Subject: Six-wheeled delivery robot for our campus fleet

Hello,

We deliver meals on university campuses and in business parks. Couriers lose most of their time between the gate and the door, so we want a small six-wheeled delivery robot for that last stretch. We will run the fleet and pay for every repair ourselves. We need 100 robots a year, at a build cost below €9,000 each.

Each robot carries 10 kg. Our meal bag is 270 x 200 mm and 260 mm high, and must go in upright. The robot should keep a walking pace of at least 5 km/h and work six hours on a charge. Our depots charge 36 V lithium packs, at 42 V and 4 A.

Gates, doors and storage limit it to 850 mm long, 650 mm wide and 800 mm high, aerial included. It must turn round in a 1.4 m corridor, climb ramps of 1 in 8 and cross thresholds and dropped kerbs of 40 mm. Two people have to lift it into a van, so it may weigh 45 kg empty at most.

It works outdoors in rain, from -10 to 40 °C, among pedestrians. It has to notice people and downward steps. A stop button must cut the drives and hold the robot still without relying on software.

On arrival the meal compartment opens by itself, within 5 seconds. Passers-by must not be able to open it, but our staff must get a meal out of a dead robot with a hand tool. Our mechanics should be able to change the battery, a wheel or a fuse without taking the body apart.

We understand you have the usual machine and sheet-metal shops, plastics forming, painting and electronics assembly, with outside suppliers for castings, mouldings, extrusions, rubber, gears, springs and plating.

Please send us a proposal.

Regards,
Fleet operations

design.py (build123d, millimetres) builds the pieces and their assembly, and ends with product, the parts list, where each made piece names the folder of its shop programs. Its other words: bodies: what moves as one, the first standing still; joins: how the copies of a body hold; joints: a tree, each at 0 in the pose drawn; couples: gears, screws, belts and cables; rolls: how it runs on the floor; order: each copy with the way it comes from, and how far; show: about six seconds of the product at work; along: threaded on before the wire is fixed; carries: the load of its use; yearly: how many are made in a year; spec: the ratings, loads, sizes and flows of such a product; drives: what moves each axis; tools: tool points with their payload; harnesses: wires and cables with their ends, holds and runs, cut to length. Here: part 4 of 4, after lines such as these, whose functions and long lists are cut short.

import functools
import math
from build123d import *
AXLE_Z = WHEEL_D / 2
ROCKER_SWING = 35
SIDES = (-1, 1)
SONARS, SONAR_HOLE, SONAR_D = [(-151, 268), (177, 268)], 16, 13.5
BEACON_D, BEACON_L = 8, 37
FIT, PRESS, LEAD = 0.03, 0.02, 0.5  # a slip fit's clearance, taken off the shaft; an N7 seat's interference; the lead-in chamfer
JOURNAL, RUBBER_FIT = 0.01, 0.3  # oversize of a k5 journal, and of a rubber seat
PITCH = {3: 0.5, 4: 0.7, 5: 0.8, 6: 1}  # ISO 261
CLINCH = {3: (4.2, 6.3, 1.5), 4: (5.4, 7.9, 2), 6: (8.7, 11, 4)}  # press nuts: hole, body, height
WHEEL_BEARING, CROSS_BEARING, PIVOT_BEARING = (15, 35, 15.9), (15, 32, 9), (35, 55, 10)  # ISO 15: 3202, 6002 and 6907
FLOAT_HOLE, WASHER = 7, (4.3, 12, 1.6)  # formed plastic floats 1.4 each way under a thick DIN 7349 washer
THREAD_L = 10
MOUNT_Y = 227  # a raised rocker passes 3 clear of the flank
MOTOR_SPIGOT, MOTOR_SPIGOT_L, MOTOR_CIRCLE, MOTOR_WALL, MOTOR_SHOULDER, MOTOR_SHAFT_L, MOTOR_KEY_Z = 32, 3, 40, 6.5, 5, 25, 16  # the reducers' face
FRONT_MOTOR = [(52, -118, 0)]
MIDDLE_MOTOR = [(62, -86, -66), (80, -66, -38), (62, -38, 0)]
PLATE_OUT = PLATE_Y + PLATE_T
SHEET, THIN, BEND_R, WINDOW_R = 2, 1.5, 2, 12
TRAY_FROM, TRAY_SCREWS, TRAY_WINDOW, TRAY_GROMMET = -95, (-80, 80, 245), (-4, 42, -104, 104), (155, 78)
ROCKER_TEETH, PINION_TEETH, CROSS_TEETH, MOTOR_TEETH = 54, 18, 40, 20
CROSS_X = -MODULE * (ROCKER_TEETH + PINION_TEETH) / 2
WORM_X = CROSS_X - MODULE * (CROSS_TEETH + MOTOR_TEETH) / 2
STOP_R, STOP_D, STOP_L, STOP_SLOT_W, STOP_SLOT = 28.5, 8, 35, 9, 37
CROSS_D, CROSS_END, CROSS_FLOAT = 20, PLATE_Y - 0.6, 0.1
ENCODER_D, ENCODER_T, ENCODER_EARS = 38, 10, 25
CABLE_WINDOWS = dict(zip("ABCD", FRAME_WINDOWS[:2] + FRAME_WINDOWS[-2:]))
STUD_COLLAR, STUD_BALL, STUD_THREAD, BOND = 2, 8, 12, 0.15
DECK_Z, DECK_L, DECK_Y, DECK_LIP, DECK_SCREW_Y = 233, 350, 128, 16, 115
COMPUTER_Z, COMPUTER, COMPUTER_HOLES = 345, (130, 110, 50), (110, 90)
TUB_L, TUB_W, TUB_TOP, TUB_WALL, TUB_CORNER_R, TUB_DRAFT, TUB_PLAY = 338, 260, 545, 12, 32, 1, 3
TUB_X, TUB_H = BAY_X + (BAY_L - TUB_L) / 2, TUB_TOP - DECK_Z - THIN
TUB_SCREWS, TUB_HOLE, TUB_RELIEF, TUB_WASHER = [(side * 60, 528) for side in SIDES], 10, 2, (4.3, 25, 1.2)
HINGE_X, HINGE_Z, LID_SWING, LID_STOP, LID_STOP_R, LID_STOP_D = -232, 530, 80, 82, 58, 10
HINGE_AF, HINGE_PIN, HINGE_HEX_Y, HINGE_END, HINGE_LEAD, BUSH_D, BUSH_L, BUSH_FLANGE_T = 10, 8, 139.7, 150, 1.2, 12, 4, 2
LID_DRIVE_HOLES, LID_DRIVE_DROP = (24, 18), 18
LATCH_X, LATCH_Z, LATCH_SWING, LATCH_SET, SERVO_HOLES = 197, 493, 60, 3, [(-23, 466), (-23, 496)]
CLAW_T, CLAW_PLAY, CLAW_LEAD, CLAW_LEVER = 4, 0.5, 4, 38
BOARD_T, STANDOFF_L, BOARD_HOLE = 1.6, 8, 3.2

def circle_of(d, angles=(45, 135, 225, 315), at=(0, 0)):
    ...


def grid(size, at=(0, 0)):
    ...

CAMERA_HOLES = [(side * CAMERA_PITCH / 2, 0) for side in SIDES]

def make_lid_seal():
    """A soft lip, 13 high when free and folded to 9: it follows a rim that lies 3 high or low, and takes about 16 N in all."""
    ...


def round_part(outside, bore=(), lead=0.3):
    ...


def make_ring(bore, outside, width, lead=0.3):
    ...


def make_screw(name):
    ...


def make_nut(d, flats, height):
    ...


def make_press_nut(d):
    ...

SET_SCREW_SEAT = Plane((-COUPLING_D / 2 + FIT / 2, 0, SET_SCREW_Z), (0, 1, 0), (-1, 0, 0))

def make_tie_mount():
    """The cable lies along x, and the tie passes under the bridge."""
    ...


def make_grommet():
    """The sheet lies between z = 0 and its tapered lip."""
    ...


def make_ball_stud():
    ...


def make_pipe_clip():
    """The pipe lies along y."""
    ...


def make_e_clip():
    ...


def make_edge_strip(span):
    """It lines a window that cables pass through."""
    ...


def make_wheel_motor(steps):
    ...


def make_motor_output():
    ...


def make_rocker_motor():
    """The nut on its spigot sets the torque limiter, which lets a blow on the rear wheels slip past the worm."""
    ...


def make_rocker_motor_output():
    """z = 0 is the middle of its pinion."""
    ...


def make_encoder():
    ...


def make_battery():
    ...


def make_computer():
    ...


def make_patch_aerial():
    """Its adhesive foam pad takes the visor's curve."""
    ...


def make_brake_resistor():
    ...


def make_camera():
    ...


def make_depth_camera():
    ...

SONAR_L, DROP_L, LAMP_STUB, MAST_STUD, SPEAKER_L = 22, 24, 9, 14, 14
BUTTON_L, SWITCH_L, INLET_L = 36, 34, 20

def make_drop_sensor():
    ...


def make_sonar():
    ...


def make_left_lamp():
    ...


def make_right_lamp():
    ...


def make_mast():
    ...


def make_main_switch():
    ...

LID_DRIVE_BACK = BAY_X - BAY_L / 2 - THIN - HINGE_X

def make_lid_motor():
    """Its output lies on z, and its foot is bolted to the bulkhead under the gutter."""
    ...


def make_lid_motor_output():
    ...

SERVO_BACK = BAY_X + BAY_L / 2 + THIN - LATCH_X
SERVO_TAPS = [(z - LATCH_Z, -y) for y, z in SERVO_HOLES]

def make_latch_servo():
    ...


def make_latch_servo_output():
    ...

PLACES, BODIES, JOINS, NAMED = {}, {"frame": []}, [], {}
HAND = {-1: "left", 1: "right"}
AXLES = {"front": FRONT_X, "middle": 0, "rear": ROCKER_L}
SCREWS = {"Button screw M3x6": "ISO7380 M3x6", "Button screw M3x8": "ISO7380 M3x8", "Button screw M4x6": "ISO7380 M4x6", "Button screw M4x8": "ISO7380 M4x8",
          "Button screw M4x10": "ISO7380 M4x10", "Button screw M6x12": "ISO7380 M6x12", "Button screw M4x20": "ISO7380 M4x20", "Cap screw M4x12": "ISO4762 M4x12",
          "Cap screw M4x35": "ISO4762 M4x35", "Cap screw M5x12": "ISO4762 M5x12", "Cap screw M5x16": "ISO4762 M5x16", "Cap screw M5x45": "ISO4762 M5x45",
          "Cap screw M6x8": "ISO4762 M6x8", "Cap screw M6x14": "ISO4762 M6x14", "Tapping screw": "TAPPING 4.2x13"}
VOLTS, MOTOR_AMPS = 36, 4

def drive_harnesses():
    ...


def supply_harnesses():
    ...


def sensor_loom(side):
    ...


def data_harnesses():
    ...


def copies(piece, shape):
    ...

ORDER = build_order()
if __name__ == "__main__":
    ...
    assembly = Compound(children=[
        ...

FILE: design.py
        *copies("Stop pin", round_part([(STOP_D, 0, STOP_L)])),  # Stop pin
        *copies("Front motor", make_wheel_motor(FRONT_MOTOR)),  # Front motor
        *copies("Front motor output", make_motor_output()),  # Front motor output
        *copies("Middle motor", make_wheel_motor(MIDDLE_MOTOR)),  # Middle motor
        *copies("Middle motor output", make_motor_output()),  # Middle motor output
        *copies("Rocker motor", make_rocker_motor()),  # Rocker motor
        *copies("Rocker motor output", make_rocker_motor_output()),  # Rocker motor output
        *copies("Rocker encoder", make_encoder()),  # Rocker encoder
        *copies("Rocker encoder rotor", round_part([(CROSS_D + 6, 0.5, ENCODER_T)], [(CROSS_D, 0.5, ENCODER_T)])),  # Rocker encoder rotor
        *copies("Battery", make_battery()),  # Battery
        *copies("Computer", make_computer()),  # Computer
        *copies("Camera", make_camera()),  # Camera
        *copies("Depth camera", make_depth_camera()),  # Depth camera
        *copies("Sonar", make_sonar()),  # Sonar
        *copies("Sonar sleeve", make_ring(SONAR_D - RUBBER_FIT, SONAR_HOLE + RUBBER_FIT, 8)),  # Sonar sleeve
        *copies("Drop sensor", make_drop_sensor()),  # Drop sensor
        *copies("Speaker", round_part([(36, 0, 5), (22, 5, SPEAKER_L)])),  # Speaker
        *copies("Left lamp", make_left_lamp()),  # Left lamp
        *copies("Right lamp", make_right_lamp()),  # Right lamp
        *copies("Mast", make_mast()),  # Mast
        *copies("Mast tip", round_part([(BEACON_D, 0, BEACON_L)], lead=1)),  # Mast tip
        *copies("Patch aerial", make_patch_aerial()),  # Patch aerial
        *copies("Brake resistor", make_brake_resistor()),  # Brake resistor
        *copies("Stop button", round_part([(22, -BUTTON_L, 0), (29, 0, 4), (18, 4, 9), (34, 9, 17)], lead=1.5)),  # Stop button
        *copies("Main switch", make_main_switch()),  # Main switch
        *copies("Charge socket", round_part([(16, -INLET_L, 0), (22, 0, 6)])),  # Charge socket
        *copies("Panel nut M22", make_nut(22, 27, 4)),  # Panel nut M22
        *copies("Panel nut M16", make_nut(16, 20, 3)),  # Panel nut M16

        *copies("Lid motor", make_lid_motor()),  # Lid motor
        *copies("Lid motor output", make_lid_motor_output()),  # Lid motor output
        *copies("Latch servo", make_latch_servo()),  # Latch servo
        *copies("Latch servo output", make_latch_servo_output()),  # Latch servo output
        *copies("Hinge bush", round_part([(BUSH_D + 2 * PRESS, -BUSH_L, 0), (16, 0, BUSH_FLANGE_T)], [(HINGE_PIN, -BUSH_L, BUSH_FLANGE_T)])),  # Hinge bush
        *copies("Lid seal", make_lid_seal()),  # Lid seal
        *copies("E-clip", make_e_clip()),  # E-clip
        *copies("Grommet", make_grommet()),  # Grommet
        *copies("Ball stud", make_ball_stud()),  # Ball stud
        *copies("Pipe clip", make_pipe_clip()),  # Pipe clip
        *copies("Sealing washer", make_ring(6, 14, 1.5, 0)),  # Sealing washer
        *copies("Edge strip A", make_edge_strip(CABLE_WINDOWS["A"])),  # Edge strip A
        *copies("Edge strip B", make_edge_strip(CABLE_WINDOWS["B"])),  # Edge strip B
        *copies("Edge strip C", make_edge_strip(CABLE_WINDOWS["C"])),  # Edge strip C
        *copies("Edge strip D", make_edge_strip(CABLE_WINDOWS["D"])),  # Edge strip D
        *copies("Edge strip E", make_edge_strip(TRAY_WINDOW)),  # Edge strip E
        *copies("Tie mount", make_tie_mount()),  # Tie mount
        *copies("Press nut M4", make_press_nut(4)),  # Press nut M4
        *copies("Press nut M6", make_press_nut(6)),  # Press nut M6
        *copies("Standoff", make_ring(3, CLINCH[3][0], STANDOFF_L, 0)),  # Standoff
        *copies("Nut M4", make_nut(4, 7, 3.2)),  # Nut M4
        *copies("Thin nut M6", make_nut(6, 10, 3)),  # Thin nut M6
        *copies("Thin nut M8", make_nut(8, 13, 4)),  # Thin nut M8
        *copies("Washer M3", make_ring(3.2, 9, 0.8, 0)),  # Washer M3
        *copies("Washer M4", make_ring(*WASHER, 0)),  # Washer M4
        *copies("Tub washer", make_ring(*TUB_WASHER, 0)),  # Tub washer
        *copies("Washer M6", make_ring(6.4, 18, 1.6, 0)),  # Washer M6
        *copies("Security screw", make_screw("ISO7380 M4x12")),  # Security screw
        *copies("Button screw M3x6", make_screw(SCREWS["Button screw M3x6"])),  # Button screw M3x6
        *copies("Button screw M3x8", make_screw(SCREWS["Button screw M3x8"])),  # Button screw M3x8
        *copies("Button screw M4x6", make_screw(SCREWS["Button screw M4x6"])),  # Button screw M4x6
        *copies("Button screw M4x8", make_screw(SCREWS["Button screw M4x8"])),  # Button screw M4x8
        *copies("Button screw M4x10", make_screw(SCREWS["Button screw M4x10"])),  # Button screw M4x10
        *copies("Button screw M4x20", make_screw(SCREWS["Button screw M4x20"])),  # Button screw M4x20
        *copies("Button screw M6x12", make_screw(SCREWS["Button screw M6x12"])),  # Button screw M6x12
        *copies("Cap screw M4x12", make_screw(SCREWS["Cap screw M4x12"])),  # Cap screw M4x12
        *copies("Cap screw M4x35", make_screw(SCREWS["Cap screw M4x35"])),  # Cap screw M4x35
        *copies("Cap screw M5x12", make_screw(SCREWS["Cap screw M5x12"])),  # Cap screw M5x12
        *copies("Cap screw M5x16", make_screw(SCREWS["Cap screw M5x16"])),  # Cap screw M5x16
        *copies("Cap screw M5x45", make_screw(SCREWS["Cap screw M5x45"])),  # Cap screw M5x45
        *copies("Cap screw M6x8", make_screw(SCREWS["Cap screw M6x8"])),  # Cap screw M6x8
        *copies("Cap screw M6x14", make_screw(SCREWS["Cap screw M6x14"])),  # Cap screw M6x14
        *copies("Tapping screw", make_screw(SCREWS["Tapping screw"])),  # Tapping screw
    ])


def bought(name, material, grams, finish=None, **more):
    return {"bought": name, "material": material, "grams": grams, "finish": finish or material, **more}


def taps(d, points, plane, depth, pitch=None):
    return [{"male": False, "d": d, "pitch": pitch or PITCH[d], "from": list(plane.from_local_coords((*p, 0))), "to": list(plane.from_local_coords((*p, depth)))} for p in points]


def stud(d, pitch, length):
    return [{"male": True, "d": d, "pitch": pitch, "from": [0, 0, 0], "to": [0, 0, -length]}]


def hinge(name, x, z=AXLE_Z, y=0, on="frame", moves=None, axis=(0, -1, 0), **more):
    return {"name": name, "type": "hinge", "on": on, "moves": moves or name, "at": [x, y, z], "axis": axis, **more}


WHITE, SMOKED, BLACK = "#f2f3f5 paint", "#08090c plastic", "#141416 paint"
FRONT_DRIVE = "brushless gear motor 36 V 80 W 3000 rpm, planetary 18:1, with Hall sensors and encoder"
MIDDLE_DRIVE = "flat brushless gear motor 36 V 120 W 3000 rpm, planetary 18:1, with encoder and spring brake"
ROCKER_DRIVE = "brushless worm gear motor 36 V 120 W 3000 rpm, size 30, 60:1, 14 mm shaft, with 15 N m torque limiter, encoder and spring brake"
HUB_BEARING = "double-row angular contact ball bearing 3202-2RS 15x35x15.9"
OLDHAM = "all-metal Oldham coupling 20 mm, 7.5 N m, 15 N m peak"
LID_DRIVE = "worm gear motor 12 V 10 W 5 rpm, hollow hexagon output, with 8 N m slip clutch and end switches"
SERVO = "servo 5 V 1 N m with Hall position output"
ENCODER = "absolute magnetic ring encoder 5 V, bore 20"
AERIAL = "LTE whip antenna with reflective marker tip and SMA bulkhead stud"
EDGE_STRIP = "adhesive-lined grommet strip for 2 mm sheet, cut to length"
MOTOR_TAPS = taps(5, circle_of(MOTOR_CIRCLE), Plane.XY, -THREAD_L - 1)
WHEELS = [(side, axle, f"{HAND[side]} {axle} wheel") for side in SIDES for axle in AXLES]
PAYLOAD_KG = 10

product = {
    "name": "Six-wheeled delivery robot",
    "yearly": 100,
    "pieces": {
        "Left flank": {"folder": "left_flank", "material": "ABS", "finish": WHITE},
        "Right flank": {"folder": "right_flank", "material": "ABS", "finish": WHITE},
        "Left window": {"folder": "left_window", "material": "PC", "finish": SMOKED},
        "Right window": {"folder": "right_window", "material": "PC", "finish": SMOKED},
        "Nose": {"folder": "nose", "material": "ABS", "finish": WHITE},
        "Visor": {"folder": "visor", "material": "PC", "finish": SMOKED},
        "Lid": {"folder": "lid", "material": "ABS", "finish": WHITE},
        "Rear glass": {"folder": "rear_glass", "material": "PC", "finish": SMOKED},
        "Tail": {"folder": "tail", "material": "ABS", "finish": WHITE},
        "Skirt": {"folder": "skirt", "material": "ASA", "finish": "black plastic"},
        "Flank post": {"folder": "flank_post", "material": "ABS", "finish": "white plastic"},
        "Flank boss": {"folder": "flank_boss", "material": "ABS", "finish": "white plastic"},
        "Panel cleat": {"folder": "panel_cleat", "material": "ABS", "finish": "black plastic"},
        "Lid cleat": {"folder": "lid_cleat", "material": "ABS", "finish": "black plastic"},
        "Tail cleat": {"folder": "tail_cleat", "material": "aluminium 6061-T6", "finish": "aluminium"},
        "Tyre": {"folder": "tyre", "material": "rubber NR", "finish": "black rubber"},
        "Hub": {"folder": "hub", "material": "aluminium 6061-T6", "finish": "aluminium"},
        "Rim": {"folder": "rim", "material": "PA6-GF30", "finish": "black plastic"},
        "Wheel cover": {"folder": "wheel_cover", "material": "ASA", "finish": "white plastic"},
        "Spoke insert": {"folder": "spoke_insert", "material": "ASA", "finish": "black plastic"},
        "Bearing housing": {"folder": "bearing_housing", "material": "aluminium 6061-T6", "finish": BLACK},
        "Tension housing": {"folder": "tension_housing", "material": "aluminium 6061-T6", "finish": BLACK},
        "Front shaft": {"folder": "front_shaft", "material": "steel C45", "finish": "zinc steel"},
        "Middle shaft": {"folder": "middle_shaft", "material": "steel C45", "finish": "zinc steel"},
        "Rear shaft": {"folder": "rear_shaft", "material": "steel C45", "finish": "zinc steel"},
        "Motor cup": {"folder": "motor_cup", "material": "aluminium 6061-T6", "finish": BLACK},
        "Rocker arm": {"folder": "rocker_arm", "material": "aluminium 6061-T6", "finish": BLACK},
        "Belt cover": {"folder": "belt_cover", "material": "aluminium 5052-H32", "finish": BLACK},
        "Belt gasket": {"folder": "belt_gasket", "material": "rubber EPDM", "finish": "black rubber"},
        "Pivot": {"folder": "pivot", "material": "steel C45", "finish": "blackened steel"},
        "Pivot seat": {"folder": "pivot_seat", "material": "aluminium 6061-T6", "finish": BLACK},
        "Rocker gear": {"folder": "rocker_gear", "material": "alloy steel 42CrMo4", "finish": "blackened steel"},
        "Cross pinion": {"folder": "cross_pinion", "material": "alloy steel 42CrMo4", "finish": "blackened steel"},
        "Cross gear": {"folder": "cross_gear", "material": "alloy steel 42CrMo4", "finish": "blackened steel"},
        "Motor pinion": {"folder": "motor_pinion", "material": "alloy steel 42CrMo4", "finish": "blackened steel"},
        "Cross shaft": {"folder": "cross_shaft", "material": "steel C45", "finish": "blackened steel"},
        "Motor plate": {"folder": "motor_plate", "material": "aluminium 6061-T6", "finish": "aluminium"},
        "Case bridge": {"folder": "case_bridge", "material": "aluminium 6061-T6", "finish": "aluminium"},
        "Spacer": {"folder": "spacer", "material": "aluminium 6061-T6", "finish": "aluminium"},
        "Left side plate": {"folder": "left_side_plate", "material": "aluminium 6061-T6", "finish": BLACK},
        "Right side plate": {"folder": "right_side_plate", "material": "aluminium 6061-T6", "finish": BLACK},
        "Pan": {"folder": "pan", "material": "aluminium 5052-H32", "finish": BLACK},
        "Battery hatch": {"folder": "battery_hatch", "material": "aluminium 5052-H32", "finish": BLACK},
        "Hatch gasket": {"folder": "hatch_gasket", "material": "rubber EPDM", "finish": "black rubber"},
        "Lid liner": {"folder": "lid_liner", "material": "aluminium 5052-H32", "finish": BLACK},
        "Gutter": {"folder": "gutter", "material": "ABS", "finish": "black plastic"},
        "Drain tube": {"folder": "drain_tube", "material": "ABS", "finish": "black plastic"},
        "Tray": {"folder": "tray", "material": "aluminium 5052-H32", "finish": "aluminium"},
        "Battery tray": {"folder": "battery_tray", "material": "aluminium 5052-H32", "finish": "aluminium"},
        "Battery strap": {"folder": "battery_strap", "material": "aluminium 5052-H32", "finish": "aluminium"},
        "Body frame": {"folder": "body_frame", "material": "aluminium 5052-H32", "finish": "aluminium"},
        "Front bulkhead": {"folder": "front_bulkhead", "material": "aluminium 5052-H32", "finish": "aluminium"},
        "Rear bulkhead": {"folder": "rear_bulkhead", "material": "aluminium 5052-H32", "finish": "aluminium"},
        "Deck": {"folder": "deck", "material": "aluminium 5052-H32", "finish": "aluminium"},
        "Camera bar": {"folder": "camera_bar", "material": "aluminium 5052-H32", "finish": "aluminium"},
        "Battery pad": {"folder": "battery_pad", "material": "foam", "finish": "black rubber"},
        "Control board": {"folder": "control_board", "material": "FR4", "finish": "green plastic"},
        "Drive board": {"folder": "drive_board", "material": "FR4", "finish": "green plastic"},
        "Power board": {"folder": "power_board", "material": "FR4", "finish": "green plastic"},
        "Tub": {"folder": "tub", "material": "foam", "finish": "dark grey plastic"},
        "Hinge arm": {"folder": "hinge_arm", "material": "aluminium 6061-T6", "finish": "aluminium"},
        "Hinge shaft": {"folder": "hinge_shaft", "material": "stainless steel 303", "finish": "stainless steel"},
        "Striker": {"folder": "striker", "material": "stainless steel 304", "finish": "stainless steel"},
        "Claw": {"folder": "claw", "material": "stainless steel 304", "finish": "stainless steel"},
        "Bearing 3202 outer": bought(HUB_BEARING, "steel", 46),
        "Bearing 3202 inner": bought(HUB_BEARING, "steel", 20),
        "Bearing 6002 outer": {"bought": "BEARING 6002"},
        "Bearing 6002 inner": {"bought": "BEARING 6002"},
        "Bearing 6907 outer": bought("ball bearing 6907-2RS 35x55x10", "steel", 52),
        "Bearing 6907 inner": bought("ball bearing 6907-2RS 35x55x10", "steel", 23),
        "Wheel seal": bought("shaft seal 20x28x4 NBR", "rubber NBR", 3, "black rubber"),
        "Pivot seal": bought("shaft seal 40x55x7 NBR", "rubber NBR", 12, "black rubber"),
        "Key 4": bought("parallel key DIN 6885 A 4x4x14", "steel", 2),
        "Key 5": bought("parallel key DIN 6885 A 5x5x12", "steel", 2),
        "Key 6": bought("parallel key DIN 6885 A 6x6x22", "steel", 6),
        "Key 8": bought("parallel key DIN 6885 A 8x7x18", "steel", 7),
        "Circlip 8": bought("circlip DIN 471 8x0.8", "spring steel", 0.2, "blackened steel", flexible=True),
        "Circlip 12": bought("circlip DIN 471 12x1", "spring steel", 0.5, "blackened steel", flexible=True),
        "Circlip 14": bought("circlip DIN 471 14x1", "spring steel", 0.6, "blackened steel", flexible=True),
        "Circlip 15": bought("circlip DIN 471 15x1", "spring steel", 0.7, "blackened steel", flexible=True),
        "Circlip 20": bought("circlip DIN 471 20x1.2", "spring steel", 1.3, "blackened steel", flexible=True),
        "Circlip 34": bought("circlip DIN 471 34x1.5", "spring steel", 4, "blackened steel", flexible=True),
        "Circlip 35": bought("circlip DIN 472 35x1.5", "spring steel", 3, "blackened steel", flexible=True),
        "Coupling hub": bought(OLDHAM + ": hub, bore 12 with keyway", "steel", 31, "blackened steel", threads=taps(4, [(0, 0)], SET_SCREW_SEAT, -4)),
        "Coupling disc": bought(OLDHAM + ": disc", "bronze", 17),
        "Set screw": {"bought": "ISO4026 M4x4"},
        "Pulley": bought("timing pulley HTD 24-5M-15, flanged, bore 15 with keyway", "aluminium", 42),
        "Belt": bought("timing belt HTD 630-5M-15", "rubber CR", 36, "black rubber"),
        "Dowel": {"bought": "ISO2338 4x28"},
        "Short dowel": {"bought": "ISO2338 4x12"},
        "Stop pin": {"bought": "ISO2338 8x35"},
        "Front motor": bought(FRONT_DRIVE, "steel", 900, "dark grey paint", threads=MOTOR_TAPS),
        "Front motor output": bought(FRONT_DRIVE, "steel", 50),
        "Middle motor": bought(MIDDLE_DRIVE, "steel", 1250, "dark grey paint", threads=MOTOR_TAPS),
        "Middle motor output": bought(MIDDLE_DRIVE, "steel", 50),
        "Rocker motor": bought(ROCKER_DRIVE, "aluminium", 1700, "dark grey paint", threads=MOTOR_TAPS),
        "Rocker motor output": bought(ROCKER_DRIVE, "steel", 110),
        "Rocker encoder": bought(ENCODER, "PBT-GF30", 18, "black plastic"),
        "Rocker encoder rotor": bought(ENCODER, "steel", 12),
        "Battery": bought("Li-ion battery pack 36 V 14 Ah 500 Wh with BMS protection, thermistor and XT60 socket", "ABS", 3200, "blue plastic"),
        "Computer": bought("fanless navigation computer 12 V 15 W with LTE, Wi-Fi, GNSS and IMU", "aluminium", 620, "dark grey paint", threads=taps(4, grid(COMPUTER_HOLES), Plane.XY, 8)),
        "Camera": bought("wide-angle USB camera 5 V 1 W with lead", "ABS", 30, "black plastic", threads=taps(3, CAMERA_HOLES, Plane.XY, 8)),
        "Depth camera": bought("stereo depth camera USB 5 V 3 W with lead", "aluminium", 72, threads=taps(3, CAMERA_HOLES, Plane.XY, 8)),
        "Sonar": bought("sealed ultrasonic sensor 5 V 40 kHz", "PBT-GF30", 9, "white plastic"),
        "Sonar sleeve": bought("rubber sleeve for ultrasonic sensor", "rubber EPDM", 1, "black rubber"),
        "Drop sensor": bought("time-of-flight distance sensor M8 5 V, 2 m, with socket", "stainless steel", 10, "black plastic", threads=stud(8, 1, DROP_L)),
        "Speaker": bought("sealed speaker 36 mm 8 ohm 2 W with adhesive gasket", "ABS", 22, "black plastic"),
        "Left lamp": bought("self-adhesive LED headlight strip 12 V 2 W, left", "PC", 4, "grey plastic"),
        "Right lamp": bought("self-adhesive LED headlight strip 12 V 2 W, right", "PC", 4, "grey plastic"),
        "Mast": bought(AERIAL, "brass", 18, "black plastic", threads=stud(6, 0.75, MAST_STUD)),
        "Mast tip": bought(AERIAL, "PC", 3, "#e6c3d2 plastic"),
        "Patch aerial": bought("glass-mount GNSS and Wi-Fi antenna with two SMA leads", "ABS", 40, "black plastic"),
        "Brake resistor": bought("aluminium-cased brake resistor 4.7 ohm 100 W with thermal cut-out and leads", "aluminium", 220),
        "Stop button": bought("emergency stop button 22 mm, normally closed, 24 V 3 A", "PA6", 35, "red plastic", threads=stud(22, 1, BUTTON_L)),
        "Main switch": bought("rotary main switch 22 mm 48 V 40 A", "PA6", 45, "black plastic", threads=stud(22, 1, SWITCH_L)),
        "Charge socket": bought("charge socket 16 mm with cap, 42 V 5 A", "zinc", 16, "black plastic", threads=stud(16, 1, INLET_L)),
        "Panel nut M22": bought("panel nut M22x1", "PA6", 2, "black plastic", threads=taps(22, [(0, 0)], Plane.XY, 4, 1)),
        "Panel nut M16": bought("panel nut M16x1", "brass", 3, threads=taps(16, [(0, 0)], Plane.XY, 3, 1)),
        "Lid motor": bought(LID_DRIVE, "zinc", 360, "zinc steel", threads=taps(4, grid(LID_DRIVE_HOLES[::-1], (-LID_DRIVE_DROP, 0)), Plane.YZ.offset(LID_DRIVE_BACK), -8)),
        "Lid motor output": bought(LID_DRIVE, "steel", 45),
        "Latch servo": bought(SERVO, "PA6-GF30", 55, "black plastic", threads=taps(3, SERVO_TAPS, Plane.YZ.offset(SERVO_BACK), 8)),
        "Latch servo output": bought(SERVO, "steel", 8, threads=taps(3, [(0, 0)], Plane.XY.offset(0.2 - CLAW_T / 2), 8.8)),
        "Hinge bush": bought("flanged plain bush 8x12x6", "acetal (POM)", 1, "white plastic"),
        "Lid seal": bought("self-adhesive EPDM lip seal 9x13, 15 N a metre, cut to length", "rubber EPDM", 30, "black rubber"),
        "E-clip": {"bought": "DIN6799 9"},
        "Grommet": bought("grommet EPDM for a 12 mm hole in 2 mm sheet", "rubber EPDM", 1, "black rubber"),
        "Ball stud": bought("ball stud 8 mm with ST4.2x12 thread for plastics", "steel", 6, "zinc steel", threads=stud(4.2, -1.4, STUD_THREAD)),
        "Pipe clip": bought("self-adhesive stand-off pipe clip 10 mm", "PA6", 2, "black plastic"),
        "Sealing washer": bought("sealing washer EPDM 6x14x1.5", "rubber EPDM", 0.3, "black rubber"),
        "Edge strip A": bought(EDGE_STRIP + " A", "rubber EPDM", 4, "black rubber"),
        "Edge strip B": bought(EDGE_STRIP + " B", "rubber EPDM", 2, "black rubber"),
        "Edge strip C": bought(EDGE_STRIP + " C", "rubber EPDM", 5, "black rubber"),
        "Edge strip D": bought(EDGE_STRIP + " D", "rubber EPDM", 2, "black rubber"),
        "Edge strip E": bought(EDGE_STRIP + " E", "rubber EPDM", 5, "black rubber"),
        "Tie mount": bought("self-adhesive cable tie mount 13x13", "PA6", 0.5, "white plastic"),
        "Press nut M4": {"bought": "CLINCH M4"},
        "Press nut M6": {"bought": "CLINCH M6"},
        "Standoff": {"bought": "STANDOFF M3x8"},
        "Nut M4": {"bought": "ISO4032 M4"},
        "Thin nut M6": {"bought": "ISO4035 M6x0.75"},
        "Thin nut M8": {"bought": "ISO4035 M8x1"},
        "Washer M3": bought("large washer ISO 7093 M3", "steel", 0.3),
        "Washer M4": bought("thick washer DIN 7349 M4", "stainless steel", 1.2),
        "Tub washer": bought("mudguard washer 4.3x25x1.2", "stainless steel", 4.5),
        "Washer M6": bought("large washer ISO 7093 M6", "steel", 3),
        "Security screw": bought("pin-hexagon security button screw M4x12", "stainless steel", 1.5, threads=stud(4, PITCH[4], 12)),
        **{name: {"bought": size} for name, size in SCREWS.items()},
    },
    "bodies": BODIES,
    "joins": JOINS,
    "joints": [
        hinge("rocker", 0, y=-PLATE_OUT, moves="left rocker", range=[-ROCKER_SWING, ROCKER_SWING]),
        hinge("cross shaft", CROSS_X),
        hinge("right rocker", 0, y=PLATE_OUT),
        hinge("rocker pinion", WORM_X),
        *[hinge(wheel, AXLES[axle], y=side * (MOUNT_Y + WHEEL_BEARING[2]), on="frame" if axle == "front" else f"{HAND[side]} rocker") for side, axle, wheel in WHEELS],
        hinge("latch", LATCH_X, LATCH_Z, moves="claw", axis=(0, 1, 0), range=[0, LATCH_SWING]),
        hinge("lid", HINGE_X, HINGE_Z, range=[0, LID_SWING], after={"latch": LATCH_SWING}),
    ],
    "couples": [
        {"follows": "cross shaft", "drive": "rocker", "ratio": -ROCKER_TEETH / PINION_TEETH, "between": [NAMED["left", "pinion"], NAMED["left", "gear"]]},
        {"follows": "right rocker", "drive": "cross shaft", "ratio": -PINION_TEETH / ROCKER_TEETH, "between": [NAMED["right", "gear"], NAMED["right", "pinion"]]},
        {"follows": "rocker pinion", "drive": "cross shaft", "ratio": -CROSS_TEETH / MOTOR_TEETH, "between": ["Motor pinion-1", "Cross gear-1"]},
        *[{"follows": f"{hand} rear wheel", "drive": f"{hand} middle wheel", "belt": NAMED[hand, "belt"],
           "between": [NAMED[f"{hand} rear wheel", "pulley"], NAMED[f"{hand} middle wheel", "pulley"]]} for hand in HAND.values()],
    ],
    "drives": [
        *[{"joint": wheel, "by": NAMED[wheel], "rated": 3.5, "peak": 8, "speed": 960} for _, axle, wheel in WHEELS if axle == "front"],
        *[{"joint": wheel, "by": NAMED[wheel], "rated": 5.5, "peak": 12, "speed": 960, "brake": True, "with": "rocker"} for _, axle, wheel in WHEELS if axle == "middle"],
        {"joint": "rocker", "by": NAMED["rocker"], "rated": 60, "peak": 85, "speed": 50, "brake": True},
        {"joint": "lid", "by": NAMED["lid"], "rated": 4, "peak": 7, "speed": 27, "brake": True},
        {"joint": "latch", "by": NAMED["latch"], "rated": 0.5, "peak": 1, "speed": 300},
    ],
    "rolls": {"along": [-1, 0, 0], "wheels": [[wheel, NAMED[wheel, "tyre"]] for _, _, wheel in WHEELS]},
    "tools": [{"on": "Tub-1", "at": [TUB_X, 0, DECK_Z + THIN + TUB_WALL], "payload_kg": PAYLOAD_KG}],
    "carries": [{"on": ["Tub-1"], "newtons": 10 * PAYLOAD_KG}],
    "spec": {"grams": 35000, "volts": VOLTS, "run_hours": 6},
    # Rails. 36 V, 25 A: battery > main fuse > main switch > precharged DC contactor > five 10 A outlets (battery lead, switch lead, feeds).
    #   What the pack won't take back goes into the brake resistor: a chopper on the drives' side of the contactor holds that rail under 45 V, up to 420 W.
    #   12 V, 5 A: converter on the power board, ahead of the contactor > board link > computer, cameras, lamps and lid motor (2.9 A; 3.7 at its stall).
    #   5 V, 1.5 A and 3.3 V: on the control board, for sensors, latch and speaker. Each drive board makes its own logic and sensor supplies.
    # Each of the five motors has a drive board (10 A peak), which also reads its Hall sensors and encoder and lifts its brake (motor leads).
    # Control board: lid motor and its end switches (riser); eight sonars, two drop sensors, lamps, latch and speaker (sensor looms); rocker encoder.
    # Computer: four cameras and the LTE, GNSS and Wi-Fi aerials (data cables, coaxes); it talks to the control board, and that to the drives by CAN (board link, bus leads).
    # The watchdog and the stop button lie in series in the 12 V line ARMED. It feeds the contactor's coil and, by the bus leads, every gate driver and a switch
    #   in each brake's return: either opens the contactor, shuts the bridges and drops the brakes, whatever the firmware or a rolling motor does.
    "harnesses": [*drive_harnesses(), *supply_harnesses(), *map(sensor_loom, SIDES), *data_harnesses()],
    "order": ORDER,
    "show": [
        {"move": {"roll": 500}, "seconds": 1.5},
        {"move": {"rocker": ROCKER_SWING}, "seconds": 0.8},
        {"move": {"rocker": 0}, "seconds": 0.8},
        {"move": {"latch": LATCH_SWING}, "seconds": 0.3},
        {"move": {"lid": LID_SWING}, "seconds": 3},
    ],
}
